# Motorised stereotaxic instrument for rats

**Who and why**
- University and public research institutes that operate on rats' brains. Setting a drill or needle by hand is slow and depends on the person.
- They buy by tender and keep equipment for ten years, so wear must not become play and spares must stay obtainable.

**What it does**
- Holds an anaesthetised rat's head by ears and incisors, and moves a drill or needle over it on three motorised axes, from a hand console or a laptop (USB).
- 200 a year.

**Motion**
- 80 mm on each axis, up to 2 mm/s, in steps of 1 µm or finer.
- An unloaded tool returns within 20 µm.
- Each slide gives 100 N, 150 N at peak, against dried saline and bone dust.
- Tool up to 0.3 kg. Burr forces: 10 N along the tool, 2 N sideways.
- Approach angles to 40° either way, in the coronal and the sagittal plane. Swung aside, the arm comes back square.

**The animal**
- 100 mm clear width; ear line 45 mm over the base.
- Incisor support adjusts 40 mm fore and aft, and from 5 mm above to 15 mm below the ear line.
- Hands rest on the head holder with 100 N.

**Must fit**
- Drill handpiece: 14.5 mm nose, 2.35 mm burr shank, 35,000 rpm. Its own supply has a ¼-inch pedal socket.
- 24 V adaptor, 36 W.
- With the drill supply, a bench area of 1,200 x 750 mm, 600 mm high.
- Instrument, electronics and console: 10 kg at most.

**Safety and surroundings**
- One button stops slides and drill. Nothing drops without power or moves by itself at power-up.
- Saline, blood, bone dust, wiping with 70% ethanol.
- IEC 61010-1.

**Cost**
- Factory cost up to €4,000; tooling up to €15,000 in all.

## Design

## What a rat's skull asks of the arm

The burr forces are small: 10 N along the tool and 2 N sideways. The hard demands are the 1 µm step, freedom from play over ten years, and angled approaches in two planes. The slides' 100 N is there for dirty guides, not for bone. The largest outside load is the surgeon's hands, 100 N on the head holder.

## One arm beside the animal

A bridge over the animal would be stiffer. But it would stand where hands and microscope go, and a 40° approach would mean tilting the whole bridge. I choose one arm on the left leg of a U-frame. From the base up it runs AP slide, swivel, tilt, column turn, DV slide, ML slide, drill.

The U-frame is 20 mm aluminium plate, with 115 mm between its legs, on three posts. The ear bars' line is 51 mm over the base plate. Its outline goes at most 9 mm past the line of the feet, so resting hands can't tip it: 100 N x 9 mm is 0.9 N m, against several from the instrument's weight.

## Two planes from one tilt pin

Two crossed tilt joints would add height and a second clamp that can slip. One tilt joint serves both planes if the knuckle swivels a quarter turn and the column turns back a quarter turn above it.

Swivel and turn must come back square. Each has an M5 lock screw with a 60° point, which enters a cone seat in hardened 420 steel and so locks by form. Eased 2.5 turns, the point rides in a groove and the arm can swing but not lift off.

The tilt is free to 45° each way and is held by friction. Its screw presses the disc on the rear cheek through a thrust ball bearing, so no lug has to bend. 45 N on the handle gives about 1,250 N; at a friction of 0.2 and a mean radius of 14.7 mm that holds 3.7 N m. The arm's weight asks an estimated 1.75, and 10 N of pull at the full 149 mm reach adds 1.5.

## One drive, used three times

A stepper straight on a 3 mm lead moves 15 µm a full step, far too coarse. A 22.5:1 planetary head in half steps gives 3 / (400 x 22.5) = 0.33 µm. Top speed is 40 rpm at the screw and 900 at the motor.

A ground ball screw with an encoder on each axis would see lost steps, but that is three times the dearest parts, and ball screws run back easily. The cost aim decides for a screw cut in 303 stainless, bronze nuts and counted steps, in three like drives.

Current is capped at 0.26 A, where the motor stalls at about 13 mN m. At the screw that is 0.013 x 22.5 x 0.8 = 0.234 N m, under the coupling's 0.3. The sprung nuts take 0.038. The rest gives 2π x 0.196 x 0.46 / 0.003 = 189 N, or 169 N after 20 N of guide drag, and 160 where DV lifts the arm. At 0.24 A DV would fall 7 N short of its peak. At top speed about 130 N remain.

Two flanged ball bearings take the thrust, preloaded to 50 N by disc springs. Stall and preload make 239 N, and a bearing bears 245.

## Keeping play out for ten years

Each screw has two nuts. A 35 N wave spring pushes the second onto the opposite flank, which takes up lash and wear. It must exceed drag and burr force together: 20 + 10 = 30 N.

DV and ML run on hardened 10 and 6 mm rods, 25 mm apart, in bronze bushes. Miniature ball rails would be stiffer, but saline and bone dust get into their balls. Through each bush's wall a spring presses an acetal jaw on the rod with 21 N. The smaller rod's bush has an oblong bore, so the rods' spacing can't bind.

AP carries the whole arm and runs low beside the animal. There I use a 60° dovetail with a brass gib. The slide fills the 70 mm body at both ends of travel.

## Holding head and drill

The ear bars are 6.35 mm square and lie in slots across the legs. A strap under a thumb screw pushes each one at 45° into the slot's corner, so two faces seat at once. The incisor bar slides 50 mm fore and aft, and from 10 mm above to 20 mm below the ear line.

The drill sits in a 14.5 mm bore under an elbow screw, on an 8 mm vertical rod that sets its height.

## Making 200 a year

At this volume milling, turning and laser cutting need only jigs. The tooling budget goes into one mould, for the ABS console shell, whose walls slope on all sides and would need welded corners in sheet. It draws square to the sloping desk, so bosses and key openings need no slides.

Parts near the animal are mostly stainless, or aluminium that is anodised or powder coated. Lead screws get no heat treatment, so the lead stays as cut. Rod seats in each end block are reamed in one set-up, since their spacing decides whether a slide runs freely. The drive box is a folded galvanised tray under an aluminium cover.

## Wires, the stop and power-up

Three seven-core cables with keyed push-pull plugs hang in free loops from the drives to the box. The ML lead is 1.4 m long, and its spare lies behind the box.

The stop button opens the drivers' supply. Its second pole cuts the 5 V that holds a relay closed in the drill's own lead, so the burr loses power however its supply is set. A relay in the pedal socket would stop it only under pedal control; that socket stays free for a pedal. The relay can switch 5 A at 30 V, and the drill draws 1 A. A latch on the drive board keeps it open at power-up and when the stop is released, until the user starts the drill anew.

A homing run could drive a burr into the animal, because the controller can't see tilt or holder. So the drivers stay off after power-up until the user has typed in three vernier readings.

Without power DV must hold about 0.9 kg. That turns the screw with 8.8 N x 3 mm / 2π = 4 mN m, against 38 in the sprung nuts. No brake is needed.

## Assembly and service

Each drive is built on the bench: bearings, screw, springs, lock nut, coupling, motor, sleeve. Bushes and nuts go into the cross block, the screws are run in, and then the rods pass through. The end blocks are locked once travel is free. Jaws go in after that, from outside, and can be changed there. Motors, bearings, couplings and plugs are catalogue parts. Worn bushes need a press.

## Check against the brief

**Motion.** Travel is just missed: 80 mm lies between the hard stops, but the software limits are set from verniers that read to 0.1 mm and must stand short of them. The rods and the AP slide must become a little longer. Speed is met by the gearing, 2 mm/s, and step is met at 0.33 µm. Return within 20 µm is to be tested. Thrust is about 130 N at top speed and 169 N at peak by estimate, or 160 where DV lifts the arm; to be tested. Thrust and the 239 N on a bearing both hang on the screw's estimated friction, and a bearing bears only 245 N, so thrust must be measured before the cap is fixed.

**Tool forces.** The holder's M4 screws hold the 0.3 kg tool and 10 N along it: that asks (3 + 10) / 0.2 = 65 N of clamping, and fingers set about 375. The tilt's 3.7 N m against 1.75 + 1.5 = 3.25 hangs on an estimated friction, which must be measured before release. But at full reach the burr is 137 mm from the middle of ML's bushes, so 10 N loads each main bush with 10 x 137 / 29 = 47 N, and a jaw steadies the rod only to about 15 N. The rod then shifts within its 0.03 mm clearance, and the burr may rise by a tenth of a millimetre. ML's bushes must stand further apart or its jaws press harder; which, and at what drag, has to be worked out. Sideways is the other weak spot. With 116 mm of holder rod free, 2 N moves the burr 2 x (116³/3 + 116² x 52 + 116 x 52²) / (200,000 x 201) = 0.08 mm. Raising the holder 35 mm and working lower on DV more than halves that. A crash is worse: 100 N sideways at the burr puts about 330 N/mm² in the rod and bends it, so the holder rod must be of hardened 420 instead of 303.

**Angles.** Missed in part. The joint tilts 45° either way in both planes, once the arm is run fully forward and up, but the burr doesn't reach the skull on every side. The skull's midline is 105 mm across from the pivot and about 63 mm below it. With the column leaning 40° away from the animal, it lies 105 x cos 40° - 63 x sin 40° = 40 mm from the column's axis, and the burr gets no nearer than 69. With the column leaning 40° toward the nose, the burr stays about 18 mm behind the ear line even with AP fully back. A quarter turn of the holder on its round rod gains 23 mm, which still leaves the midline 6 mm out of reach in the first case; turning it further, and the second case, are to be tested. A longer drill holder, turned toward the nose and a little beyond the quarter turn, must close both gaps; its reach and its room beside the column have to be worked out, and it costs stiffness. Between its seats the swivel holds by friction only, for parking. Cone seats bring swivel and turn back square, and a zero pin the tilt; how exactly isn't shown and has to be measured.

**Animal.** Met: 115 mm width, 51 mm height, 50 mm fore and aft, +10 to -20 mm. The 100 N of hands is met on the U-frame, where it puts 100 x 21 / 717 = 3 N/mm² in a leg at the ear bar's slot, and at the incisor bar's two screws. With the slide fully forward it pulls the slide's thumb screw with 100 x 120 / 25 = 480 N, more than the 375 N or so that fingers set, and the height screw set by finger slips at 375 x 0.2 = 75 N. So the thumb screws have a cross hole in their heads for a 4 mm tommy bar, which must come with the instrument: 1 N m on M4 gives 1,250 N, and the height screw then holds 1,250 x 0.2 = 250 N. On the ear bars the load is missed: how firmly strap and slot hold a bar with 100 N near its tip has to be worked out. The bars themselves are too soft. 100 N at the incisor hole puts 100 x 24 / 12.5 = 192 N/mm² in the incisor bar's 2.5 mm front, and at an ear bar's tip it puts 100 x 18 / 6.3 = 286 N/mm² in the 4 mm neck, while 303 stainless may yield from about 190. So all three must be of hardened 420, like the rods.

**Fit.** Handpiece, burr, pedal socket and USB are met: 14.5 mm bore, 2.35 mm collet, free 6.35 mm jack, USB-B socket. With the drill supply the set takes about 0.94 x 0.66 m and stands about 530 mm high with its top cable: met. Mass is met at an estimated 8 kg. Power is met: 1.2 A for motors and 2.5 W for logic make about 31 W of 36.

**Safety.** Holding and power-up are met by the circuit and the screws, and so is the stop, for slides and drill; the burr's run-down, the drill supply's restart after its lead was broken and IEC 61010-1 are to be tested.

**Surroundings and life.** To be tested. Guides and screws lie open and need wiping. The console's bezels are of anodised aluminium, since acrylic crazes under ethanol. Below 0.15 mm/s a jam loses steps unseen until the verniers are read. That stays open: slow moves need a device that sees lost steps, such as an encoder on each screw.

**Cost.** Factory cost and tooling are not costed; both have to be worked out against €4,000 and €15,000 before release.

The model below still lacks the longer drill holder, a proven hold for the ear bars, the longer rods and AP slide, the firmer ML guide and a device for lost steps. All hold up its release. It also lacks the tommy bar and the hardened steel of ear bars, incisor bar and holder rod, which only change the parts list.

design.py (build123d, millimetres) builds the pieces and their assembly, and ends with product, the parts list, where each made piece names the folder of its shop programs. Its other words: bodies: what moves as one, the first standing still; joins: how the copies of a body hold; joints: a tree, each at 0 in the pose drawn; after: joints that move first; holds_by: the pair that keeps a setting, or hand, or load; loose: taken away before the rest moves; stops: copies that meet at the end of a range; couples: gears, screws, belts and cables; cables: drawn only; order: each copy with the way it comes from, and how far; show: about six seconds of the product at work; comes_out: pulls right out; beside: lies by the product; yearly: how many are made in a year; spec: the ratings, loads, sizes and flows of such a product; drives: what moves each axis; tools: tool points with their payload. Part 1 of 4:

FILE: design.py
"""Automated stereotaxic instrument: U-frame, three-axis stepper arm, drill, drive box and dial console."""
import functools
import math

from build123d import *


# ---- Threads and marks
PITCH = {2: 0.4, 2.5: 0.45, 3: 0.5, 4: 0.7, 5: 0.8, 6: 1.0}
CLEAR = {2: 2.4, 2.5: 2.9, 3: 3.4, 4: 4.5, 5: 5.5, 6: 6.6}
CAP_HEAD = {2: 3.8, 2.5: 4.5, 3: 5.5, 4: 7, 5: 8.5}
KEY = {2: 1.5, 2.5: 2, 3: 2.5, 4: 3, 5: 4, 6: 5}
LEAD_IN = 0.4
TICK = 0.15
VERNIER = [0.9 * k for k in range(11)]  # ten divisions in 9 mm read a scale to 0.1
PLAY = 0.03
DOWEL_D, DOWEL_L, DOWEL_FIT = 3, 10, 0.02  # a dowel's hole is reamed so much under to hold it, or over to slip on

# ---- Base and U-frame
FOOT_D, FOOT_H, FOOT_WEB = 20, 8, 3
FEET = [(x, y) for y in (-175, 175) for x in (-98, 98)]
PLATE_W, PLATE_L, PLATE_T, PLATE_R, PLATE_EDGE = 255, 400, 10, 3, 1
PLATE_TOP = FOOT_H + PLATE_T
LABEL_W, LABEL_L, LABEL_T, LABEL_AT = 36, 26, 0.5, (-100, -180)
POST_D, POST_H, PILOT_D, PILOT_H = 16, 34, 10, 2
POSTS = [(-69, 14), (69, 14), (0, 168)]
FRAME_Z, FRAME_T, FRAME_EDGE = PLATE_TOP + POST_H, 20, 1
FRAME_SPACE, FRAME_W, FRAME_FRONT, FRAME_THROAT, FRAME_R = 115, 160, -18, 125, 40
FRAME_BACK = [(80, 125), (68, 160), (28, 184)]
LEG_X = (FRAME_SPACE + FRAME_W) / 4
EAR_Z = PLATE_TOP + 51
EAR_SIDE, EAR_R, EAR_L, EAR_GAP, EAR_SLOT = 6.35, 1, 126, 2, 6.5
EAR_NECK_D, EAR_NECK_L, EAR_TIP_D, EAR_TIP_ANGLE = 4, 18, 0.8, 18  # rat ear bar
EAR_SCALE_FROM, EAR_SCALE, EAR_VERNIER = 34, 35, 60
SLOPE, SLOPE_CHEEK, SLOPE_FLOOR = 45, 6.5, 3
STRAP_W, STRAP_T, STRAP_FROM, STRAP_TO, STRAP_HEEL, STRAP_SCREW = 16, 3, -3, 19, 2, 9.5
STRAP_SEAT = (EAR_SIDE / 2 - EAR_R) * math.sqrt(2) + EAR_R
THUMB_D, THUMB_H, THUMB_NECK_D, THUMB_NECK_H, THUMB_L = 14, 7, 8, 4, 12
TOMMY_D = 4.2  # a cross hole for a 4 mm tommy bar: fingers set about 375 N, the bar 1250
SMALL_THUMB_D, SMALL_THUMB_H, SMALL_THUMB_L = 8, 5, 6

# ---- Rat adaptor
ADAPTOR_W, ADAPTOR_T, ADAPTOR_SUNK = 46, 6, 2
ADAPTOR_FRONT, ADAPTOR_SHOULDER, ADAPTOR_BACK, ADAPTOR_SCREW_Y, ADAPTOR_TRAVEL = 96, 124, 183, 150, 50
ADAPTOR_Z, ADAPTOR_SCALE_FROM = FRAME_Z + FRAME_T - ADAPTOR_SUNK, ADAPTOR_SHOULDER + 5
UPRIGHT_W, UPRIGHT_L, UPRIGHT_H, UPRIGHT_GUIDE, HEIGHT_SCREW_Z = 18, 10, 30, 2, 92
TOOTH_W, TOOTH_FRONT, TOOTH_Z, TOOTH_T, TOOTH_THIN = 12, 24, 60.5, 5, 2.5
TOOTH_BACK = ADAPTOR_FRONT + UPRIGHT_GUIDE
TOOTH_H, TOOTH_STEP, INCISOR_Y, INCISOR_D = 57, 54, 30, 6
TOOTH_UNDER = EAR_Z - TOOTH_Z - TOOTH_T  # set for a flat rat skull
TOOTH_UP, TOOTH_DOWN = 10 + TOOTH_UNDER, 20 - TOOTH_UNDER  # 10 over to 20 under the ear bars' line
HEIGHT_VERNIER, WAVE_T = 88.5, 0.5
NOSE_PINS, NOSE_PIN_L = (62, 72), 24
NOSE_W, NOSE_H, NOSE_FRONT, NOSE_BACK, NOSE_LIFT = 12, 8, 20, 77, 8
SADDLE_R, SADDLE_DROP, SADDLE_L = 5, 1, 22  # the saddle lies on the nasal bone, over and behind the incisors

# ---- Pose of the arm
TRAVEL = 80
AP_BACK, DV_UP, ML_RIGHT = 40, 13, 43
ARM_X, ARM_Y = -105, -8

# ---- AP slide: 60 degree dovetail
AP_SCREW_Z, SLIDE_Z = 74, 80
DOVETAIL, SLIDE_W, SLIDE_H, SLIDE_LAND, SLIDE_FRONT = 60, 28, 13, 0.5, 18
RUN = 1 / math.tan(math.radians(DOVETAIL))
AP_BODY_Y = ARM_Y + AP_BACK + CAP_HEAD[5] / 2
AP_BODY_L, AP_BODY_LEFT, AP_BODY_BOTTOM, AP_BODY_TOP, AP_LEDGE = 70, 23, 54, 92, 4
AP_BODY_RIGHT = -FRAME_W / 2 - ARM_X
AP_BOLTS, AP_BOLT_Z, AP_BOLT_GRIP, AP_NUT_SUNK = (12, 48), 62, 30, 2.75
SLIDE_BACK = AP_BODY_Y + AP_BODY_L + TRAVEL - AP_BACK - ARM_Y
GIB_T, GIB_GAP, GIB_FROM, GIB_W, GIB_L, GIB_SEAT = 2.5, 0.3, 1.5, 9, 68, 0.8
GIB_SCREWS, GIB_WALL = (-24, 0, 24), 9
TONGUE_W, TONGUE_L, TONGUE_T, TONGUE_SCREWS, TONGUE_DOWEL = 12, 20, 7, (4, 16), 10
TONGUE_FLOAT = 0.2  # the block seats on the slide's end, so its dowel lies in a slot and only sets it sideways
AP_INDEX, INDEX_L = 18, 4
SCALE_FROM = AP_BODY_Y - AP_BACK - ARM_Y + AP_INDEX

# ---- Swivel and tilt knuckle
DISC_D, DISC_T, DISC_PILOT_D, DISC_PILOT_H = 42, 4, 8, 4
SPIGOT_D, SPIGOT_H, GROOVE_Z, GROOVE_W, SPIGOT_GROOVE_D, ROOT_W, ROOT_D = 14, 18, 9, 5.5, 12, 1.5, 13.4  # a relief at the root for the grinding wheel
SPIGOT_Z = SLIDE_Z + SLIDE_H
FORK_Z = SPIGOT_Z + DISC_T
FORK_D, FORK_BASE, FORK_W, LUG_R, WINDOW_D, WINDOW_Z = 36, 19, 29, 10, 12, 26
CHEEK_R, LUG_GAP = 16, 0.2  # the rear lug
TILT_Z, TILT_RANGE = 142, 45
PIVOT = TILT_Z - FORK_Z
TILT_D, TILT_T, NECK_W, NECK_H, NECK_BLEND, NECK_EDGE, NECK_DEPTH, NECK_LOCK = 38, 16, 20, 35, 7, 1.5, 23, 19
PIVOT_D, STOP_R, STOP_PIN_D, STOP_PIN_L, STOP_PLAY, STOP_DEPTH = 8, 13, 5, 10, 0.2, 4  # stop pin and its slot
SWIVEL_RANGE, SWIVEL_PIN_D, SWIVEL_PIN_L, SWIVEL_PIN_R, PIN_PROUD, SLOT_DEPTH = 180, 4, 16, 12, 2.5, 3  # at each end of its slot ML is square to AP
TURN_RANGE, TURN_PIN_R, TURN_PIN_ANGLE = 90, 8, 40  # its ends set the column for a coronal or a sagittal tilt
ZERO_D, ZERO_R, ZERO_ANGLE, ZERO_DEPTH, ZERO_HEAD_D, ZERO_HEAD_H = 4, 10.5, 130, 4.5, 7, 7  # a pin through cheek and disc finds true vertical
# The tilt screw presses the disc on the cheek through a thrust ball bearing, so no lug has to bend. 45 N on the handle is 1 N m and 1250 N;
# at a friction of 0.2 on a mean radius of 14.7 that holds 3.7 N m, and the arm's weight asks 1.75 at most.
RELIEF_D, RELIEF_T, THRUST_T, THRUST_PLAY = 26, 0.3, 4, 0.05  # the disc bears outside this recess; bearing F8-14M
TILT_HEAD_D, TILT_HEAD_H, HANDLE_D, HANDLE_L, HANDLE_PIN_D = 14, 9, 5.5, 18, 5
TILT_RELIEF_D, TILT_RELIEF_W, TILT_RESERVE = 4.6, 2, 2.5  # the M6 ends in a relief, and the shank stands so far off the rear lug when tight
ELBOW_D, ELBOW_BEND, ELBOW_ANGLE, ELBOW_HANDLE, ELBOW_L, ELBOW_PLAIN = 4, 1.5, 60, 12, 11, 4  # the bend's radius is in diameters, and the thread ends short of it
# The swivel's and the turn's lock screws end in a cone. At each square setting it goes into a seat in the hardened spigot or rod, which takes out the play and holds by form:
# about 11 and 8 N m, or 75 N at the burr. Eased by 2.5 turns it rides in a groove, which keeps the arm from lifting off, and whose floor it grips to park the arm.
LOCK_SCREW_D, SWIVEL_LOCK_L, TURN_LOCK_L, POINT_D, POINT_ANGLE, SEAT_D, LOCK_EASE = 5, 21, 13, 2, 60, 4, 2.5 * 360  # points and seats
POINT_RUN = 0.5 / math.tan(math.radians(POINT_ANGLE / 2))  # the cone's length for each mm of diameter
SEAT_DEPTH, POINT_SUNK = SEAT_D * POINT_RUN, (SEAT_D - POINT_D) * POINT_RUN
SWIVEL_SEATS, TURN_SEATS = range(-SWIVEL_RANGE, 1, 90), (-TURN_RANGE, 0)

# ---- Rod slides. A drive's z runs along its screw toward the motor, from the inner face of its end block.
MAIN_D, SECOND_D, MAIN_X, ROD_SPAN = 10, 6, -13.5, 25
SECOND_X = MAIN_X + ROD_SPAN
ROD_SEATS = [(MAIN_X, MAIN_D, 4), (SECOND_X, SECOND_D, 3)]  # place, rod, set screw
BLOCK_T, BLOCK_FROM, BLOCK_TO, BLOCK_R, MOTOR_BLOCK_W, FAR_BLOCK_W = 10, MAIN_X - 7, SECOND_X + 6, 5, 28, 18
CROSS, CROSS_ARM, CROSS_WALL, CROSS_OFFSET, CROSS_R = 40, 16, 14, 16, 3  # the walls hold the jaws' springs
BUSH_WALL, BUSH_FLANGE, BUSH_RIM, BUSH_FLAT, MAIN_BUSH_L, SECOND_BUSH_L = 1, 2, 2, 0.5, 13, 14
BUSH_PRESS, BUSH_CLOSE = 0.04, 0.02  # the press closes a bore by 0.02, so it is reamed that much over; drawn as pressed
# Through each bush's wall a spring presses an acetal jaw on the rod with 21 N: that takes up play and wear, and at a friction of 0.15 a slide drags 20 N.
# Opposite the jaw a main bush is relieved, so that its rod lies on two lands as in a vee. A second bush's bore is oblong toward the main rod, so the rods' spacing can't bind.
JAW_AT, JAW_D, JAW_T, JAW_STEM_D, JAW_STEM_L, JAW_HOLE = 6, 3.2, 2, 1.8, 2, 3.4
JAW_SPRING_L, JAW_WIRE, JAW_SCREW_D, JAW_SCREW_L = 4, 0.6, 4, 3
VEE_D, VEE_OFFSET, SECOND_FLOAT = 8, 1.3, 0.15
SIGHT_L, SIGHT_W, SIGHT_LEDGE, SIGHT_FLOOR, SIGHT_R, TICK_FROM = 13.5, 4.2, 4.2, 6.5, 1.6, -1.3  # the cross block's windows on the rods' scales
SIGHT_FROM, SIGHT_VERNIER = (CROSS - SIGHT_L) / 2, (CROSS - VERNIER[-1]) / 2
FREE = CROSS + 2 * BUSH_FLANGE + TRAVEL
ROD_L = FREE + 2 * BLOCK_T
ROD_FLAT, ROD_GROOVE_D = 0.3, 9
CLAMP_Y, CLAMP_Z, CLAMP_H, CLAMP_FRONT, CLAMP_FROM, CLAMP_TO = 14, -12, 14, 25, -4, -19

# ---- Drive, the same on all three slides
SCREW_D, SCREW_ROOT, LEAD, STARTS, SCREW_L, SCREW_RELIEF = 6, 4.4, 3, 2, 102, 4  # square thread
SCREW_GROOVE, NUT_GROOVE, NUT_BORE, NUT_MAJOR = 0.8, 0.75, 4.6, 6.1
COLLAR_D, COLLAR_T, JOURNAL_D, JOURNAL_FIT, SCREW_THREAD_END, SCREW_TIP_D, SCREW_END, TIP_FLAT, TIP_FLAT_L = 7, 2, 4, 0.01, 20, 3, 30, 0.4, 8  # the inner rings slide on the journal
# Each screw has two nuts. A wave spring pushes the follower away from the fixed nut with 35 N, more than guides and burr resist, so each lies on its own flank.
NUT_D, NUT_L, NUT_WAIST_D, NUT_WAIST_L, SCREW_HOLE = 10, 7, 9.2, 3.2, 7
FOLLOWER_D, FOLLOWER_L, POCKET_DEPTH, POCKET_R, NUT_SPRING_L, NUT_SPRING_BORE = 12, 4.5, 5, 2.2, 3, 7.2  # its flats slide in a pocket
NUT_LASH = NUT_GROOVE - (LEAD / STARTS - SCREW_GROOVE)
NUT_SEAT = FOLLOWER_L + NUT_SPRING_L + NUT_L
NUT_SCREW = NUT_SEAT - NUT_L / 2
AP_NUT_SCREW_Y = AP_BODY_L - AP_NUT_SUNK - NUT_SCREW
BEARING_D, BEARING_W, BEARING_RIM_D, BEARING_RIM, RECESS_D = 13, 5, 15, 1, 15.4  # flanged ball bearing F624, good for 245 N endwise
BOSS_H, BOSS_W, HOUSING_BORE = 1.5, 15, 20.5
JOURNAL_END = BLOCK_T + BOSS_H + BEARING_RIM
# The inner rings stand 0.5 apart. Two disc springs, rim to rim under the lock nut, draw them together with 50 N, more than guides, weight and burr pull, so the screw has no end float.
# The nut goes a sixth of a turn past touch, whatever the rings and the block measure.
DISC_SPRING_D, DISC_SPRING_BORE, DISC_SPRING_T, DISC_SPRING_H = 8, 4.2, 0.3, 0.49  # DIN 2093 B 8, 0.55 high when free
LOCK_NUT_Z = JOURNAL_END + 2 * DISC_SPRING_H
COUPLING_Z, COUPLING_D, COUPLING_L, COUPLING_SCREWS, COUPLING_BORE = 21, 12, 30, (5, 25), 10
HOUSING_D, HOUSING_L, REGISTER_L, WEB_T = 30, 45, 8, 5
SLOT_W, SLOT_L, SLOT_Z = 12, 38, 23
HOUSING_PCD, HOUSING_ANGLE = 25.5, 52
HOUSING_SCREWS = [(a * HOUSING_PCD / 2 * math.cos(math.radians(HOUSING_ANGLE)), b * HOUSING_PCD / 2 * math.sin(math.radians(HOUSING_ANGLE))) for a in (-1, 1) for b in (-1, 1)]
MOTOR_Z = BLOCK_T + HOUSING_L + REGISTER_L
GEAR_D, GEAR_L, GEAR_PILOT_D, GEAR_PILOT_H, GEAR_PCD, SHAFT_D, SHAFT_L, SHAFT_FLAT = 22, 34, 11, 2, 16, 4, 22, 0.5
STEPPER_W, STEPPER_CORNER_D, STEPPER_L = 20.3, 26, 42  # NEMA 8
MOTOR_SCREWS = [(a * GEAR_PCD / 2 / math.sqrt(2), b * GEAR_PCD / 2 / math.sqrt(2)) for a in (-1, 1) for b in (-1, 1)]
SLEEVE_D, SLEEVE_BORE, SLEEVE_L, SLEEVE_SCREW = 31, 27, 112, 5.5
SLEEVE_Z = BLOCK_T + HOUSING_L
CAP_T, CAP_SPIGOT, CAP_BORE = 5, 9, 18
CAP_Z = SLEEVE_Z + SLEEVE_L
PANEL_T = 2.5
# Push-pull sizes 1B and 0B: thread, pitch, mouth, the angles of the keys, whether a seventh pin stands amid the ring of six
SOCKET_1B, SOCKET_0B, SOCKET_INJECTOR = (12, 1, 9, (0,), True), (9, 0.5, 7, (0,), False), (9, 0.5, 7, (-30, 30), True)
SOCKET_FRONT, SOCKET_TAIL, PLUG_NOSE, PLUG_L = 5.5, 16, 9, 25
CORE_TOP, CORE_SHARE, GRIP_RINGS, GRIP_PITCH = 3.5, 0.6, 5, 1.8  # a socket's insulator is so much of its mouth across

# ---- Drill and its holder
HOLDER_ROD_D, HOLDER_ROD_L, HOLDER_STUD = 8, 156, 9
HOLDER_Z, HOLDER_T, HOLDER_W, HOLDER_REACH, HOLDER_BORE, HOLDER_TAIL = 140, 12, 24, 23, 14.5, 12
DRILL_D, DRILL_L, DRILL_RING, DRILL_NOSE, DRILL_RELIEF, DRILL_SEAM = 27, 117, 7, 40, 17, 35
BURR_D, BURR_L, BURR_OUT = 2.35, 30, 12  # handpiece burr shank

# ---- Drive box
BOX_AT, BOX_FOOT_D, BOX_FOOT_H = (-501, -110), 13, 7
BOX_W, BOX_L, BOX_H, COVER_T, TRAY_T, BOX_GAP = 225, 180, 43, 2, 1.5, 0.2
INNER_W, INNER_H = BOX_W - 2 * (COVER_T + BOX_GAP), BOX_H - COVER_T - BOX_GAP
FASCIA_T, FASCIA_EDGE, PANEL_INSET = 8, 2, 1
TRAY_FRONT, TRAY_BACK = -BOX_L / 2 + PANEL_INSET + FASCIA_T, BOX_L / 2 - PANEL_INSET - PANEL_T
TRAY_H, TAB_X, TAB_FROM, CLINCH_HOLE = 39.5, 100, 3.2, 4.2
PANEL_SCREWS = [(x, z) for x in (-104.5, 104.5) for z in (7, 35.5)]
LUG_SCREW_Z, LUG_W, LUG_L, LUG_H, LUG_T = 35, 20, 20, 11, 1.5  # lug
COVER_SCREWS = [(y, 14) for y in (-60, 64)]
BOX_FEET = [(x, y) for y in (-70, 76) for x in (-97, 97)]
BUTTONS, BUTTON_Z, BUTTON_D, BUTTON_L = (-56, 0), 17, 19, 34
PORT_Z = 17.5
USB_X, BNC_X, CONSOLE_X, INJECTOR_X, MOTOR_X, GROUND_X, INLET_X = 91.5, (71.5, 50.5), 29, 9, {"ml": -11, "ap": -33.5, "dv": -56}, -74.5, -93
BNC_D, GROUND_D, INLET_D, USB_W, USB_H, USB_L = 12.7, 6, 11, 12, 11, 16.4  # BNC 1/2-28, USB-B
BNC_PLUG_END, USB_BEVEL, PANEL_R = 42, 1.4, 1.5
INLET_FRONT, INLET_NUT, INLET_NUT_T, INLET_RING_D, INLET_KNURL = 7, 14, 2.5, 13, 40
INLET_RING_T = INLET_FRONT - PANEL_T - INLET_NUT_T
BOARD_T, BOARD_Z, BOARD_W, BOARD_FRONT, BOARD_BACK = 1.6, 8, 200, -38, 84
STANDOFFS = [(x, y) for y in (-32, 58) for x in (-83, 19, 83)]
USB_FRONT = TRAY_BACK + PANEL_T
HEADER_Y, FRONT_HEADER_Y, HEADER_H = 36, -16, 9.8
# Neighbouring leads with unlike pins have unlike plugs: the ground socket's has three ways, the console's five and the injector's six
HEADERS_2 = [(x, HEADER_Y) for x in (*BNC_X, INLET_X)]
HEADERS_4 = [(x, HEADER_Y) for x in MOTOR_X.values()] + [(x, FRONT_HEADER_Y) for x in BUTTONS]

# ---- Console. Its desk has u across, v up the slope and w out of it.
CONSOLE_AT, CONSOLE_FOOT = (-255, -222), 3
CONSOLE_W, CONSOLE_L, CONSOLE_R, SKIRT, WALL, FLOOR_T, FLOOR_RIM = 210, 210, 5, 3, 3, 2, 2
DRAFT, BOSS_D, INSERT_D = 1, 8, 4
DESK_W, DESK_L, DESK_Y, DESK_Z, DESK_SLOPE = 186, 134, 32, 37, 9
DESK = Plane((0, DESK_Y, DESK_Z), x_dir=(1, 0, 0), z_dir=(0, -math.sin(math.radians(DESK_SLOPE)), math.cos(math.radians(DESK_SLOPE))))
DIALS, DIAL_V, DIAL_D, DIAL_H, DIAL_LIFT, DIAL_BORE, DIAL_SCREW = (-56, 0, 56), 76, 48, 7, 0.7, 4.8, 2.8
DISH_D, DISH_T = 20, 0.4
KEY_U, KEY_V, KEY_W, KEY_L = 11.5, 43, 13, 7
KEYS = [(u + side * KEY_U, KEY_V) for u in DIALS for side in (-1, 1)]
BEZEL_D, BEZEL_W, BEZEL_FROM, BEZEL_T, BEZEL_R = 50, 44, 33, 1, 4
LOCK_AT, LOCK_D = (-76, 118), 8
DIAL_BOARD_W, DIAL_BOARD_FROM, DIAL_BOARD_TO, DIAL_BOARD_DROP = 164, 30, 104, 14.5
DIAL_BOARD_SCREWS = [(u, v) for v in (36, 98) for u in (-77, -28, 28, 77)]
DIAL_HEADERS = [(-46, 96), (-62, 96)]
FLOOR_SCREWS = [(-66, 18), (66, 18), (-30, 193), (30, 193)]
CONSOLE_FEET = [(x, y) for y in (18, 192) for x in (-88, 88)]
SKIRT_FLARE, NICHE_W, NICHE_DROP = DESK_SLOPE + DRAFT, 22, 10
CONSOLE_PORT = Plane((-62, 186, 18), x_dir=(-1, 0, 0), z_dir=(0, math.cos(math.radians(SKIRT_FLARE)), math.sin(math.radians(SKIRT_FLARE))))

# ---- Bought units on the bench
SUPPLY_AT, SUPPLY_W, SUPPLY_L, SUPPLY_H, SUPPLY_KNEE, SUPPLY_SLOPE = (205, -154), 116, 128, 82, 44, 36
SUPPLY_DESK = Plane((0, 0, SUPPLY_KNEE), x_dir=(1, 0, 0), z_dir=(0, -math.sin(math.radians(SUPPLY_SLOPE)), math.cos(math.radians(SUPPLY_SLOPE))))
SUPPLY_KNOB, SUPPLY_LAMP, SUPPLY_PORT, CUP_AT = (3, 32), (34, 34), (28, 0, 22), (SUPPLY_W / 2 + 16, 58, 40)
PEDAL_PORT, JACK_D, JACK_L = (-25, SUPPLY_L, 24), 6.35, 30  # 1/4 inch jack
RELAY_D, RELAY_L = 24, 24  # the stop's relay, between the supply and the drill's plug
LAPTOP_AT, LAPTOP_W, LAPTOP_L, LAPTOP_T, LID_H, LID_T, LID_LEAN = (550, -160), 490, 260, 18, 246, 8, 8
STRIP_W, STRIP_H, STRIP_INSET, STRIP_END, CUP_FLUTES = 10, 3, 12, 45, 14  # the laptop stands on two strips
BRICK_AT, BRICK_W, BRICK_L, BRICK_H = (-225, 22), 100, 44, 30

UP, DOWN, LEFT, RIGHT, FRONT, BACK = (0, 0, 1), (0, 0, -1), (-1, 0, 0), (1, 0, 0), (0, -1, 0), (0, 1, 0)
STANDING, HANGING = (Align.CENTER, Align.CENTER, Align.MIN), (Align.CENTER, Align.CENTER, Align.MAX)
CUT = Mode.SUBTRACT


# ---- Features
def facing(normal, *points):
    """Places on a face that looks along normal."""
    return Locations(*[Plane(p, z_dir=normal).location for p in points])


def block(x0, x1, y0, y1, z0, z1, mode=Mode.ADD):
    with Locations((x0, y0, z0)):
        Box(x1 - x0, y1 - y0, z1 - z0, align=Align.MIN, mode=mode)


def drilled(d, depth, point=False):
    Cylinder(d / 2, depth, align=HANGING, mode=CUT)
    if point:
        with Locations((0, 0, -depth)):
            Cone(0, d / 2, d / 2 * math.tan(math.radians(31)), align=HANGING, mode=CUT)


def sunk(d):
    """A 90 degree countersink, d across."""
    Cone(0, d / 2, d / 2, align=HANGING, mode=CUT)


def reamed(d, depth, through=True):
    drilled(d, depth)
    sunk(d + 2 * LEAD_IN)
    if through:
        with Locations(Location((0, 0, -depth), (180, 0, 0))):
            sunk(d + 2 * LEAD_IN)


def tapped(d, depth):
    """A blind thread with its core hole."""
    drilled(d, depth)
    drilled(d - PITCH[d], depth + 2.5 * PITCH[d], point=True)


def outline(plane, *corners):
    """A polygon on plane; a corner's third number is its radius."""
    if sum(a[0] * b[1] - a[1] * b[0] for a, b in zip(corners, corners[1:] + corners[:1])) < 0:
        corners = corners[::-1]
    with BuildSketch(plane) as sketch:
        Polygon(*[c[:2] for c in corners], align=None)
        for c in corners:
            if len(c) > 2:
                fillet(sketch.vertices().sort_by_distance((*c[:2], 0))[0], c[2])
    return sketch.sketch


def profile(*corners):
    """A half section in (radius, z), to revolve about z; a corner's third number is its chamfer."""
    points = []
    for before, c, after in zip(corners[-1:] + corners[:-1], corners, corners[1:] + corners[:1]):
        at = Vector(*c[:2])
        points += [at + (Vector(*p[:2]) - at).normalized() * c[2] for p in (before, after)] if len(c) > 2 else [at]
    return outline(Plane.XZ, *[(p.X, p.Y) for p in points])


def rounded(plane, x0, x1, y0, y1, r):
    return outline(plane, (x0, y0, r), (x1, y0, r), (x1, y1, r), (x0, y1, r))


def engrave(marks):
    """V-cut ticks: (start, end, the face's normal, depth)."""
    cuts = []
    for start, end, normal, depth in marks:
        run, rise = Vector(end) - Vector(start), depth + 0.1
        place = Plane(Vector(start) + Vector(normal) * 0.1, x_dir=run, z_dir=Vector(normal).cross(run)).location
        cuts.append(place * Pos(-rise, 0, -rise) * Solid.make_wedge(run.length + 2 * rise, rise, 2 * rise, rise, rise, run.length + rise, rise))
    add(cuts, mode=CUT)


def rank(k):
    """0 for a plain tick, 1 for every fifth, 2 for every tenth."""
    return (k % 5 == 0) + (k % 10 == 0)


def polar(r, degrees):
    return r * math.cos(math.radians(degrees)), r * math.sin(math.radians(degrees))


def stop_slot(plane, r, pin, start, sweep):
    """The arc in which a pin goes from the angle start through sweep, and is stopped at both ends."""
    spare = math.degrees(STOP_PLAY / 2 / r)
    with BuildSketch(plane) as slot:
        with BuildLine() as track:
            CenterArc((0, 0), r, start + spare, sweep - 2 * spare)
        SlotArc(track.edge(), pin + STOP_PLAY)
    return slot.sketch


def cone_seats(floor, z, angles):
    """The seats of a lock screw's point, in the floor of a groove about z."""
    for a in angles:
        with facing((*polar(1, a), 0), (*polar(floor / 2, a), z)):
            Cone(0, SEAT_D / 2, SEAT_DEPTH, align=HANGING, mode=CUT)


def helix_grooves(r0, r1, width, z0, z1, phase=0):
    """The turns of a right-handed square groove from z0 to z1, for each start."""
    with BuildSketch(Plane.XZ) as section:
        with Locations(((r0 + r1) / 2, 0)):
            Rectangle(r1 - r0, width)
    turn = Solid.sweep(section.sketch.face(), Wire([Edge.make_helix(LEAD, LEAD, (r0 + r1) / 2)]), is_frenet=True)
    leads = range(math.floor((z0 - phase) / LEAD) - 1, math.ceil((z1 - phase) / LEAD) + 1)
    return [[Pos(0, 0, k * LEAD + phase) * Rot(0, 0, start * 360 / STARTS) * turn for k in leads] for start in range(STARTS)]


# ---- Base and U-frame
def make_base_plate():
    with BuildPart() as plate:
        extrude(rounded(Plane.XY, -PLATE_W / 2, PLATE_W / 2, -PLATE_L / 2, PLATE_L / 2, PLATE_R), PLATE_T)
        chamfer(plate.edges().group_by(Axis.Z)[-1], PLATE_EDGE)
        with facing(UP, *[(*p, PLATE_T) for p in POSTS]):
            drilled(PILOT_D, PILOT_H + 0.3)
            drilled(CLEAR[6], PLATE_T)
            sunk(PILOT_D + 2 * LEAD_IN)
        with facing(DOWN, *[(*p, 0) for p in POSTS]):
            sunk(2.24 * 6)
        with facing(DOWN, *[(*p, 0) for p in FEET]):
            tapped(4, 6.2)
    return plate.part


def make_rating_plate():
    with BuildPart() as label:
        extrude(rounded(Plane.XY, -LABEL_W / 2, LABEL_W / 2, -LABEL_L / 2, LABEL_L / 2, 2), LABEL_T)
    return label.part


def make_post():
    r, pilot, bore = POST_D / 2, PILOT_D / 2 - 0.05, CLEAR[6] / 2
    with BuildPart() as post:
        revolve(profile((bore, -PILOT_H), (pilot, -PILOT_H, 0.4), (pilot, 0), (r, 0, 0.4), (r, POST_H, 0.4), (pilot, POST_H), (pilot, POST_H + PILOT_H, 0.4), (bore, POST_H + PILOT_H)), Axis.Z)
    return post.part


def frame_outline(z=0):
    outer = [(FRAME_W / 2, FRAME_FRONT)] + [(*p, 12) for p in FRAME_BACK]
    inner = [(FRAME_SPACE / 2, FRAME_THROAT, FRAME_R), (FRAME_SPACE / 2, FRAME_FRONT)]
    mirrored = lambda corners: [(-c[0], *c[1:]) for c in corners[::-1]]
    return outline(Plane.XY.offset(z), *outer, *mirrored(outer), *mirrored(inner), *inner)


def slope_plane(x, z):
    """The slope at a leg's end: origin on the ear bar's axis, y up the slope."""
    return Plane((x, 0, z), x_dir=(1, 0, 0), z_dir=(0, *polar(1, 180 - SLOPE)))


def frame_marks():
    """The verniers of the adaptor and of the ear bars."""
    y, edge = ADAPTOR_SCALE_FROM + ADAPTOR_TRAVEL / 2, EAR_SIDE / 2
    adaptor = [((ADAPTOR_W / 2, y + s, FRAME_T), (ADAPTOR_W / 2 + INDEX_L + rank(k), y + s, FRAME_T), UP, TICK) for k, s in enumerate(VERNIER)]
    return adaptor + [((x, edge, FRAME_T), (x, edge + INDEX_L + rank(k), FRAME_T), UP, TICK) for side in (-1, 1) for k, s in enumerate(VERNIER) for x in [side * (EAR_VERNIER + s)]]


def make_u_frame():
    ear = EAR_Z - FRAME_Z
    with BuildPart() as frame:
        extrude(frame_outline(), FRAME_T)
        chamfer(frame.edges().group_by(Axis.Z)[-1], FRAME_EDGE)
        block(-FRAME_W, FRAME_W, EAR_SIDE / 2 - EAR_SLOT, EAR_SIDE / 2, ear - EAR_SIDE / 2, FRAME_T, CUT)
        with Locations(*[slope_plane(side * LEG_X, ear) for side in (-1, 1)]):
            block(-15, 15, -30, 10, SLOPE_CHEEK, 20, CUT)
            block(-STRAP_W / 2 - 0.1, STRAP_W / 2 + 0.1, -30, 10, SLOPE_FLOOR, 20, CUT)
            with Locations((0, -STRAP_SCREW, SLOPE_FLOOR)):
                tapped(4, 9.5)
        block(-ADAPTOR_W / 2 - 0.05, ADAPTOR_W / 2 + 0.05, FRAME_THROAT - 1, 190, FRAME_T - ADAPTOR_SUNK, FRAME_T, CUT)
        with facing(UP, (0, ADAPTOR_SCREW_Y, FRAME_T - ADAPTOR_SUNK)):
            tapped(4, 8)
        with facing(DOWN, *[(*p, 0) for p in POSTS]):
            drilled(PILOT_D, PILOT_H + 0.3)
            sunk(PILOT_D + 2 * LEAD_IN)
            tapped(6, 12.6)
        for side in (-1, 1):  # either leg takes an arm
            with facing((side, 0, 0), *[(side * FRAME_W / 2, AP_BODY_Y + y, AP_BOLT_Z - FRAME_Z) for y in AP_BOLTS]):
                tapped(5, 12)
        engrave(frame_marks())
    return frame.part


def ear_marks():
    top = EAR_SIDE / 2
    return [((EAR_SCALE_FROM + k, half, top), (EAR_SCALE_FROM + k, -half, top), UP, TICK) for k in range(EAR_SCALE + 1) for half in [1.3 + 0.55 * rank(k)]]


def make_ear_bar():
    cone = (EAR_NECK_D - EAR_TIP_D) / 2 / math.tan(math.radians(EAR_TIP_ANGLE / 2))
    with BuildPart() as bar:
        extrude(rounded(Plane.YZ, -EAR_SIDE / 2, EAR_SIDE / 2, -EAR_SIDE / 2, EAR_SIDE / 2, EAR_R), EAR_L)
        tip = outline(Plane.XZ, (0, EAR_TIP_D / 2), (cone, EAR_NECK_D / 2), (EAR_NECK_L, EAR_NECK_D / 2), (EAR_NECK_L + 3, EAR_NECK_D / 2 + 3), (0, EAR_NECK_D / 2 + 3))
        revolve(tip, Axis.X, mode=CUT)
        engrave(ear_marks())
    return bar.part


def make_pressure_plate():
    """Its heel stands on the slope and its toe on the ear bar's edge."""
    with BuildPart() as strap:
        extrude(rounded(Plane.XY, -STRAP_W / 2, STRAP_W / 2, -STRAP_TO, -STRAP_FROM, 1.5), STRAP_T)
        extrude(rounded(Plane.XY, -STRAP_W / 2, STRAP_W / 2, -STRAP_TO, -STRAP_FROM, 1.5), SLOPE_FLOOR - STRAP_SEAT)
        block(-STRAP_W, STRAP_W, STRAP_HEEL - STRAP_TO, 10, -STRAP_T, 0, CUT)
        with Locations((0, -STRAP_SCREW, STRAP_T)):
            drilled(CLEAR[4], STRAP_T)
    return strap.part


def make_thumb_screw():
    top = THUMB_NECK_H + THUMB_H
    with BuildPart() as screw:  # M4, knurled head
        revolve(profile((0, -THUMB_L), (2, -THUMB_L, 0.5), (2, 0), (THUMB_NECK_D / 2, 0), (THUMB_NECK_D / 2, THUMB_NECK_H), (THUMB_D / 2, THUMB_NECK_H, 0.6), (THUMB_D / 2, top, 0.6), (0, top)), Axis.Z)
        with facing(FRONT, (0, -THUMB_D / 2, THUMB_NECK_H + THUMB_H / 2)):
            drilled(TOMMY_D, THUMB_D)
    return screw.part


def make_nose_screw():
    with BuildPart() as screw:  # M3, knurled head
        revolve(profile((0, -SMALL_THUMB_L), (1.5, -SMALL_THUMB_L, 0.4), (1.5, 0), (SMALL_THUMB_D / 2, 0, 0.5), (SMALL_THUMB_D / 2, SMALL_THUMB_H, 0.5), (0, SMALL_THUMB_H)), Axis.Z)
    return screw.part


# ---- Rat adaptor
def adaptor_marks():
    edge = ADAPTOR_W / 2
    return [((edge, y, ADAPTOR_T), (edge - 3 - 1.5 * rank(k), y, ADAPTOR_T), UP, TICK) for k in range(ADAPTOR_TRAVEL + 1) for y in [ADAPTOR_SCALE_FROM + k]]


def upright_marks():
    """The vernier of the tooth bar's height."""
    edge, z = TOOTH_W / 2, HEIGHT_VERNIER - ADAPTOR_Z
    return [((edge, ADAPTOR_FRONT, z + s), (edge + 1.5 + 0.6 * rank(k), ADAPTOR_FRONT, z + s), FRONT, TICK) for k, s in enumerate(VERNIER)]


def make_adaptor_slide():
    w, neck, back = ADAPTOR_W / 2, UPRIGHT_W / 2, ADAPTOR_FRONT + UPRIGHT_L
    side = [(neck, ADAPTOR_FRONT), (neck, back, 8), (w, ADAPTOR_SHOULDER, 4), (w, ADAPTOR_BACK, 3)]
    with BuildPart() as slide:
        extrude(outline(Plane.XY, *side, *[(-c[0], *c[1:]) for c in side[::-1]]), ADAPTOR_T)
        block(-neck, neck, ADAPTOR_FRONT, back - 3, 0, UPRIGHT_H)
        block(-neck, neck, back - 3, back, ADAPTOR_T, UPRIGHT_H)
        block(-TOOTH_W / 2 - 0.05, TOOTH_W / 2 + 0.05, ADAPTOR_FRONT, TOOTH_BACK, 0, UPRIGHT_H, CUT)
        with BuildSketch():
            with Locations((0, ADAPTOR_SCREW_Y)):
                SlotOverall(ADAPTOR_TRAVEL + 4, CLEAR[4], rotation=90)
        extrude(amount=ADAPTOR_T, mode=CUT)
        with facing(FRONT, (0, TOOTH_BACK, HEIGHT_SCREW_Z - ADAPTOR_Z)):
            drilled(4, UPRIGHT_L - UPRIGHT_GUIDE)
        engrave(adaptor_marks() + upright_marks())
    return slide.part


def tooth_marks():
    """The height scale; its eleventh tick stands at the vernier's zero when the bar is level with the ear bars."""
    x, z = TOOTH_W / 2, HEIGHT_VERNIER - TOOTH_Z - TOOTH_UP
    return [((x, ADAPTOR_FRONT + 0.5, z + k), (x, ADAPTOR_FRONT - 1.4 - 0.6 * rank(k), z + k), RIGHT, TICK) for k in range(round(TOOTH_UP + TOOTH_DOWN) + 10)]


def make_tooth_bar():
    w, front = TOOTH_W / 2, TOOTH_BACK - TOOTH_T
    with BuildPart() as bar:
        extrude(outline(Plane.XY, (-w, TOOTH_FRONT, 4), (w, TOOTH_FRONT, 4), (w, TOOTH_BACK), (-w, TOOTH_BACK)), TOOTH_H)
        extrude(outline(Plane.YZ, (0, TOOTH_T), (front, TOOTH_T, 3.2), (front, TOOTH_H), (0, TOOTH_H)), w, both=True, mode=CUT)
        block(-w, w, 0, TOOTH_STEP, 0, TOOTH_T - TOOTH_THIN, CUT)
        with BuildSketch(Plane.XZ.offset(-front)):
            with Locations((0, HEIGHT_SCREW_Z - TOOTH_Z + (TOOTH_DOWN - TOOTH_UP) / 2)):
                SlotOverall(TOOTH_UP + TOOTH_DOWN + 4, CLEAR[4], rotation=90)
        extrude(amount=-TOOTH_T, mode=CUT)
        with Locations((0, INCISOR_Y, TOOTH_T)):
            drilled(INCISOR_D, TOOTH_T)
        with facing(DOWN, *[(0, y, 0) for y in NOSE_PINS]):
            reamed(DOWEL_D - DOWEL_FIT, TOOTH_T, through=False)
        engrave(tooth_marks())
    return bar.part


def make_nose_clamp():
    w = NOSE_W / 2
    with BuildPart() as clamp:
        extrude(outline(Plane.XY, (-w, NOSE_FRONT), (w, NOSE_FRONT), (w, NOSE_BACK, 3), (-w, NOSE_BACK, 3)), NOSE_H)
        with BuildSketch(Plane.XY.offset(-SADDLE_DROP)):
            with Locations((0, NOSE_FRONT)):
                SlotCenterToCenter(2 * SADDLE_L, 2 * SADDLE_R, rotation=90)
            split(bisect_by=Plane.YZ)
        revolve(axis=Axis((0, 0, -SADDLE_DROP), BACK), mode=CUT)
        with facing(UP, *[(0, y, NOSE_H) for y in NOSE_PINS]):
            reamed(DOWEL_D + 0.05, NOSE_H)
        with facing(RIGHT, (w, NOSE_PINS[0], NOSE_H / 2)):
            drilled(3, w)
    return clamp.part


# ---- AP slide
def flank_plane(y=0):
    """The slide's left flank: origin on its lower edge, y up the flank, z out of it."""
    return Plane((-SLIDE_W / 2, y, SLIDE_Z), x_dir=(0, -1, 0), z_dir=(polar(1, 90 + DOVETAIL)[0], 0, polar(1, 90 + DOVETAIL)[1]))


def gib_screw_places(offset):
    return [flank_plane(AP_BODY_L / 2 + y).location * Pos(0, GIB_FROM + GIB_W / 2, offset) for y in GIB_SCREWS]


GROOVE_LEFT = -SLIDE_W / 2 - (GIB_T + GIB_GAP) / math.sin(math.radians(DOVETAIL))
GROOVE_RIGHT = SLIDE_W / 2 + PLAY
SHOULDER_LEFT = -SLIDE_W / 2 - GIB_WALL / math.sin(math.radians(DOVETAIL))


def body_marks():
    edge = GROOVE_LEFT + (AP_BODY_TOP - SLIDE_Z) * RUN
    return [((edge, AP_INDEX + s, AP_BODY_TOP), (edge - INDEX_L - rank(k), AP_INDEX + s, AP_BODY_TOP), UP, TICK) for k, s in enumerate(VERNIER)]


def nut_pocket(place):
    """The follower's pocket, with its flats across x."""
    w, length = NUT_D / 2 + 0.05, FOLLOWER_D / 2 + 0.2
    return rounded(Plane(place), -w, w, -length, length, POCKET_R)


def nut_seat(place, sunk_by=0):
    """Below place: the follower's pocket, and the seat of the spring and the fixed nut."""
    extrude(nut_pocket(place), -POCKET_DEPTH - sunk_by, mode=CUT)
    with Locations(place):
        drilled(NUT_D, NUT_SEAT + sunk_by)


AP_NUT_MOUTH = Plane((0, AP_BODY_L, AP_SCREW_Z), x_dir=UP, z_dir=BACK).location


def make_ap_body():
    rise, ledge_z, ledge = AP_BODY_TOP - SLIDE_Z, FRAME_Z + FRAME_T, AP_BODY_RIGHT + AP_LEDGE
    section = [(-AP_BODY_LEFT, AP_BODY_BOTTOM), (AP_BODY_RIGHT, AP_BODY_BOTTOM), (AP_BODY_RIGHT, ledge_z), (ledge, ledge_z), (ledge, SLIDE_Z), (ledge - rise * RUN, AP_BODY_TOP),
               (GROOVE_RIGHT - rise * RUN, AP_BODY_TOP), (GROOVE_RIGHT, SLIDE_Z), (GROOVE_LEFT, SLIDE_Z), (GROOVE_LEFT + rise * RUN, AP_BODY_TOP),
               (SHOULDER_LEFT + rise * RUN, AP_BODY_TOP), (-AP_BODY_LEFT, SLIDE_Z + (-AP_BODY_LEFT - SHOULDER_LEFT) / RUN)]
    with BuildPart() as body:
        extrude(outline(Plane.XZ, *section), -AP_BODY_L)
        with facing(BACK, (0, AP_BODY_L, AP_SCREW_Z)):
            drilled(SCREW_HOLE, AP_BODY_L)
        nut_seat(AP_NUT_MOUTH, AP_NUT_SUNK)
        with facing(DOWN, (0, AP_NUT_SCREW_Y, AP_BODY_BOTTOM)):
            drilled(4, 9, point=True)
            drilled(3, AP_SCREW_Z - AP_BODY_BOTTOM)
        with facing(LEFT, *[(-AP_BODY_LEFT, y, AP_BOLT_Z) for y in AP_BOLTS]):
            drilled(CLEAR[5], AP_BODY_LEFT + AP_BODY_RIGHT)
            drilled(10, AP_BODY_LEFT + AP_BODY_RIGHT - AP_BOLT_GRIP)
        with Locations(*gib_screw_places(GIB_WALL)):
            drilled(3, GIB_WALL - GIB_T)
        engrave(body_marks())
    return body.part


def make_gib():
    with BuildPart() as gib:
        block(-GIB_L / 2, GIB_L / 2, -GIB_W / 2, GIB_W / 2, 0, GIB_T)
        with Locations(*[(x, 0, GIB_T) for x in GIB_SCREWS]):
            drilled(3.1, GIB_SEAT)
    return gib.part


def slide_marks():
    edge = SLIDE_W / 2 - SLIDE_H * RUN
    return [((-edge, SCALE_FROM + k, SLIDE_H), (-edge + 3 + 1.5 * rank(k), SCALE_FROM + k, SLIDE_H), UP, TICK) for k in range(TRAVEL + 11)]


def make_ap_slide():
    w, top = SLIDE_W / 2 - SLIDE_LAND, SLIDE_W / 2 - SLIDE_H * RUN
    with BuildPart() as slide:
        section = outline(Plane.XZ.offset(SLIDE_FRONT), (-w, 0), (w, 0), (w, SLIDE_LAND / RUN), (top, SLIDE_H), (-top, SLIDE_H), (-w, SLIDE_LAND / RUN))
        extrude(section, -SLIDE_FRONT - SLIDE_BACK)
        with Locations((0, 0, SLIDE_H)):
            drilled(CLEAR[5], SLIDE_H)
            reamed(DISC_PILOT_D, DISC_PILOT_H + 1, through=False)
        with Locations((0, SWIVEL_PIN_R, SLIDE_H)):
            reamed(SWIVEL_PIN_D - DOWEL_FIT, SLIDE_H, through=False)
        with Locations((0, SLIDE_BACK - TONGUE_DOWEL, SLIDE_H)):
            reamed(DOWEL_D - DOWEL_FIT, SLIDE_H, through=False)
        with Locations(*[(0, SLIDE_BACK - y, SLIDE_H) for y in TONGUE_SCREWS]):
            tapped(3, 7)
        engrave(slide_marks())
    return slide.part


# ---- Swivel and tilt knuckle
def swivel_marks():
    """Every 2 degrees, as far as the fork's index goes."""
    return [((*polar(FORK_D / 2 + (1.6 if a % 10 else 2.8), a), DISC_T), (*polar(FORK_D / 2 + 0.2, a), DISC_T), UP, TICK) for a in range(-90 - SWIVEL_RANGE, -89, 2)]


def make_spigot():
    r, pilot, groove, top = SPIGOT_D / 2 - PLAY / 2, DISC_PILOT_D / 2 - PLAY / 2, DISC_T + GROOVE_Z, DISC_T + SPIGOT_H
    with BuildPart() as spigot:
        revolve(profile((0, -DISC_PILOT_H), (pilot, -DISC_PILOT_H, 0.4), (pilot, 0), (DISC_D / 2, 0, 0.4), (DISC_D / 2, DISC_T), (ROOT_D / 2, DISC_T), (ROOT_D / 2, DISC_T + ROOT_W), (r, DISC_T + ROOT_W),
                        (r, groove - GROOVE_W / 2), (SPIGOT_GROOVE_D / 2, groove - GROOVE_W / 2), (SPIGOT_GROOVE_D / 2, groove + GROOVE_W / 2), (r, groove + GROOVE_W / 2), (r, top, 1), (0, top)), Axis.Z)
        cone_seats(SPIGOT_GROOVE_D, groove, SWIVEL_SEATS)
        with facing(DOWN, (0, 0, -DISC_PILOT_H)):
            tapped(5, 12.5)
        with Locations((0, SWIVEL_PIN_R, DISC_T)):
            reamed(SWIVEL_PIN_D + DOWEL_FIT, DISC_T, through=False)
        engrave(swivel_marks())
    return spigot.part


def fork_marks():
    """The indexes of the swivel and of the tilt."""
    return [((0, -FORK_D / 2, z), (0, -FORK_D / 2, z + INDEX_L), FRONT, TICK) for z in (0, FORK_BASE - INDEX_L)]


def lug_outline(radius):
    """From the fork's base to a round about the pivot."""
    r = FORK_D / 2
    reach = math.hypot(r, PIVOT - FORK_BASE)
    x, z = polar(radius, math.degrees(math.acos(radius / reach) - math.atan2(PIVOT - FORK_BASE, r)))
    with BuildSketch(Plane.XZ) as lug:
        Polygon((-r, 0), (r, 0), (r, FORK_BASE), (x, PIVOT + z), (-x, PIVOT + z), (-r, FORK_BASE), align=None)
        with Locations((0, PIVOT)):
            Circle(radius)
    return lug.sketch


def swivel_slot():
    return stop_slot(Plane.XY, SWIVEL_PIN_R, SWIVEL_PIN_D, 90, SWIVEL_RANGE)


def make_swivel_fork():
    r, zero = FORK_D / 2, polar(ZERO_R, ZERO_ANGLE)
    with BuildPart() as fork:
        extrude(lug_outline(LUG_R), r + 1)
        extrude(lug_outline(CHEEK_R), -r - 1)
        Cylinder(r, PIVOT + CHEEK_R + 1, align=STANDING, mode=Mode.INTERSECT)
        for y0, y1 in ((-r, -FORK_W / 2), (-TILT_T / 2 - LUG_GAP, TILT_T / 2), (FORK_W / 2, r)):
            block(-r, r, y0, y1, FORK_BASE, PIVOT + 2 * CHEEK_R, CUT)
        with facing(DOWN, (0, 0, 0)):
            reamed(SPIGOT_D, FORK_BASE, through=False)
        extrude(swivel_slot(), SLOT_DEPTH, mode=CUT)
        with facing(FRONT, (0, -FORK_W / 2, WINDOW_Z)):
            drilled(WINDOW_D, FORK_W / 2)
        with facing(FRONT, (0, -FORK_W / 2, PIVOT)):
            reamed(TILT_HEAD_D + THRUST_PLAY, FORK_W / 2, through=False)
            drilled(6, FORK_W)
        with facing(FRONT, (0, TILT_T / 2, PIVOT)):
            sunk(6 + 2 * LEAD_IN)
        with facing(BACK, (0, FORK_W / 2, PIVOT - STOP_R)):
            reamed(STOP_PIN_D - DOWEL_FIT, FORK_W / 2, through=False)
        with facing(BACK, (zero[0], FORK_W / 2, PIVOT + zero[1])):
            reamed(ZERO_D, FORK_W / 2, through=False)
        with facing(RIGHT, (r, 0, GROOVE_Z)):
            drilled(LOCK_SCREW_D, r)
        engrave(fork_marks())
    return fork.part


def tilt_marks():
    """Every 2 degrees where the fork's window shows them, and every 10 beyond."""
    place = lambda r, a: (polar(r, a)[0], -TILT_T / 2, polar(r, a)[1])
    angles = [a for a in range(-220, 41, 2) if a % 10 == 0 or abs(a + 90) <= TILT_RANGE]
    return [(place(TILT_D / 2, a), place(TILT_D / 2 - (2 if a % 10 else 3.5), a), FRONT, TICK) for a in angles]


def make_tilt_disc():
    zero = polar(ZERO_R, ZERO_ANGLE)
    with BuildPart() as disc:
        with BuildSketch(Plane.XZ) as face:
            Circle(TILT_D / 2)
            Rectangle(NECK_W, NECK_H, align=(Align.CENTER, Align.MIN))
            fillet([v for v in face.vertices() if 1 < v.Y < NECK_H - 1], NECK_BLEND)
            chamfer(face.vertices().group_by(Axis.Y)[-1], NECK_EDGE)
        extrude(amount=TILT_T / 2, both=True)
        with facing(BACK, (0, TILT_T / 2, 0)):
            drilled(RELIEF_D, RELIEF_T)
        with facing(FRONT, (0, -TILT_T / 2, 0)):
            reamed(PIVOT_D, TILT_T - RELIEF_T)
        with facing(BACK, (zero[0], TILT_T / 2 - RELIEF_T, zero[1])):
            reamed(ZERO_D, ZERO_DEPTH + 0.7, through=False)
        with Locations((*polar(TURN_PIN_R, TURN_PIN_ANGLE), NECK_H)):
            reamed(DOWEL_D - DOWEL_FIT, DOWEL_L - PIN_PROUD + 1, through=False)
        with Locations((0, 0, NECK_H)):
            reamed(MAIN_D, NECK_DEPTH + 1, through=False)
        with facing(RIGHT, (TILT_D / 2, 0, NECK_LOCK)):
            drilled(LOCK_SCREW_D, TILT_D / 2)
        extrude(stop_slot(Plane.XZ.offset(-TILT_T / 2), STOP_R, STOP_PIN_D, -90 - TILT_RANGE, 2 * TILT_RANGE), STOP_DEPTH, mode=CUT)
        engrave(tilt_marks())
    return disc.part


TILT_SHANK, TILT_SHOULDER = (FORK_W + TILT_T) / 2 - TILT_RESERVE, (FORK_W - TILT_T) / 2 - THRUST_T
ZERO_L = (FORK_W - TILT_T) / 2 + ZERO_DEPTH

def make_tilt_screw():
    r, head, relief, threaded = PIVOT_D / 2 - PLAY / 2, TILT_HEAD_D / 2, TILT_RELIEF_D / 2, -TILT_SHANK - TILT_RELIEF_W
    with BuildPart() as screw:  # M6 into the rear lug
        revolve(profile((0, -FORK_W), (3, -FORK_W, 0.7), (3, threaded), (relief, threaded), (relief, -TILT_SHANK), (r, -TILT_SHANK, 0.4), (r, -TILT_SHOULDER),
                        (head, -TILT_SHOULDER, 0.3), (head, TILT_HEAD_H, 1.5), (0, TILT_HEAD_H)), Axis.Z)
        with facing(FRONT, (0, -head, TILT_HEAD_H / 2 - 0.5)):
            drilled(HANDLE_PIN_D, TILT_HEAD_D)
    return screw.part


def make_tilt_handle():
    pin = HANDLE_PIN_D / 2 + 0.015
    with BuildPart() as handle:
        revolve(profile((0, -TILT_HEAD_D + 1), (pin, -TILT_HEAD_D + 1, 0.4), (pin, 0), (HANDLE_D / 2, 0), (HANDLE_D / 2, HANDLE_L, 1), (0, HANDLE_L)), Axis.Z)
    return handle.part


def make_zero_pin():
    r, head = ZERO_D / 2 - PLAY / 2, ZERO_HEAD_D / 2
    with BuildPart() as pin:  # knurled head
        revolve(profile((0, -ZERO_L), (r, -ZERO_L, 0.6), (r, 0), (head, 0, 0.5), (head, ZERO_HEAD_H, 0.5), (0, ZERO_HEAD_H)), Axis.Z)
    return pin.part


def elbow_screw(d, straight, pointed=False):
    """Threaded from its tip at the origin along x; the handle turns toward z."""
    with BuildPart() as screw:
        with BuildLine(Plane.XZ):
            shank = Line((0, 0), (straight, 0))
            bend = JernArc(shank @ 1, shank % 1, ELBOW_BEND * d, ELBOW_ANGLE)
            Line(bend @ 1, bend @ 1 + (bend % 1) * ELBOW_HANDLE)
        with BuildSketch(Plane.YZ):
            Circle(d / 2)
        sweep()
        chamfer([f.outer_wire().edges()[0] for f in screw.faces().filter_by(GeomType.PLANE)], 0.5)
        if pointed:
            revolve(outline(Plane.XZ, (0, POINT_D / 2), ((d + 1 - POINT_D) * POINT_RUN, (d + 1) / 2), (0, (d + 1) / 2)), Axis.X, mode=CUT)
    return screw.part


def make_swivel_lock():
    return elbow_screw(LOCK_SCREW_D, SWIVEL_LOCK_L, pointed=True)


def make_turn_lock():
    return elbow_screw(LOCK_SCREW_D, TURN_LOCK_L, pointed=True)


def make_elbow_screw():
    return elbow_screw(ELBOW_D, ELBOW_L)


# ---- Rod slides
def rod_marks():
    y, z = ROD_FLAT - MAIN_D / 2, -BLOCK_T - BUSH_FLANGE - SIGHT_VERNIER
    return [((TICK_FROM, y, z - k), (0.7 * rank(k) - 0.1, y, z - k), FRONT, TICK) for k in range(TRAVEL + 11)]


ROD_GROOVE_Z = NECK_LOCK - NECK_H - ROD_L


def main_rod(length):
    r = MAIN_D / 2 - PLAY / 2
    with BuildPart() as rod:
        revolve(profile((0, 0), (r, 0, 0.5), (r, -length, 0.5), (0, -length)), Axis.Z)
        if length > ROD_L:
            low, high = ROD_GROOVE_Z - GROOVE_W / 2, ROD_GROOVE_Z + GROOVE_W / 2
            revolve(profile((ROD_GROOVE_D / 2, low), (MAIN_D, low), (MAIN_D, high), (ROD_GROOVE_D / 2, high)), Axis.Z, mode=CUT)
            cone_seats(ROD_GROOVE_D, ROD_GROOVE_Z, TURN_SEATS)
        block(-r, r, -MAIN_D, ROD_FLAT - MAIN_D / 2, -ROD_L, 0, CUT)  # a flat for the scale
        engrave(rod_marks())
    return rod.part


def make_column_rod():
    return main_rod(ROD_L + NECK_DEPTH)


def make_arm_rod():
    return main_rod(ROD_L)


def make_second_rod():
    r = SECOND_D / 2 - PLAY / 2
    with BuildPart() as rod:
        revolve(profile((0, 0), (r, 0, 0.5), (r, -ROD_L, 0.5), (0, -ROD_L)), Axis.Z)
    return rod.part


def rod_seats(top, width, sides):
    """Reamed seats for both rods, each with a set screw from the given sides."""
    for x, d, screw in ROD_SEATS:
        with Locations((x, 0, top)):
            reamed(d, BLOCK_T)
        for side in sides:
            with facing((0, side, 0), (x, side * width / 2, top - BLOCK_T / 2)):
                drilled(screw, width / 2)


def thrust_seat():
    """The housing's pilot, the seat of the screw's two bearings, and the housing's four screws."""
    with Locations((0, 0, BLOCK_T)):
        Cylinder(HOUSING_BORE / 2 - 0.05, BOSS_H, align=STANDING)
    with facing(DOWN, (0, 0, 0)):
        drilled(RECESS_D, COLLAR_T + BEARING_RIM)
    with Locations((0, 0, BLOCK_T + BOSS_H)):
        reamed(BEARING_D, BLOCK_T + BOSS_H - COLLAR_T - BEARING_RIM)
    with facing(DOWN, *[(*p, 0) for p in HOUSING_SCREWS]):
        drilled(CLEAR[2.5], BLOCK_T)
        drilled(5, 3)


def make_motor_block():
    with BuildPart() as end:
        extrude(rounded(Plane.XY, BLOCK_FROM, BLOCK_TO, -MOTOR_BLOCK_W / 2, MOTOR_BLOCK_W / 2, BLOCK_R), BLOCK_T)
        thrust_seat()
        for side in (-1, 1):
            block(*sorted((side * BOSS_W / 2, side * HOUSING_D)), -HOUSING_D, HOUSING_D, BLOCK_T, BLOCK_T + BOSS_H, CUT)
        rod_seats(BLOCK_T, MOTOR_BLOCK_W, (-1, 1))
    return end.part


TONGUE_Y = AP_SCREW_Z - SLIDE_Z - SLIDE_H


def dowel_slot():
    with BuildSketch(Plane.XZ.offset(TONGUE_T - TONGUE_Y)) as slot:
        with Locations((0, -TONGUE_DOWEL)):
            SlotCenterToCenter(2 * TONGUE_FLOAT, DOWEL_D + DOWEL_FIT, rotation=90)
    return slot.sketch


def make_ap_block():
    w, top = MOTOR_BLOCK_W / 2, TONGUE_Y - TONGUE_T
    with BuildPart() as end:
        extrude(outline(Plane.XY, (-w, w, BLOCK_R), (w, w, BLOCK_R), (w, -w, 3), (TONGUE_W / 2, top), (-TONGUE_W / 2, top), (-w, -w, 3)), BLOCK_T)
        block(-TONGUE_W / 2, TONGUE_W / 2, top, TONGUE_Y, -TONGUE_L, 0)
        thrust_seat()
        with facing(FRONT, *[(0, top, -z) for z in TONGUE_SCREWS]):
            drilled(CLEAR[3], TONGUE_T)
        extrude(dowel_slot(), -TONGUE_T, mode=CUT)
        chamfer(end.edges(Select.LAST).group_by(Axis.Y)[0], LEAD_IN)
    return end.part
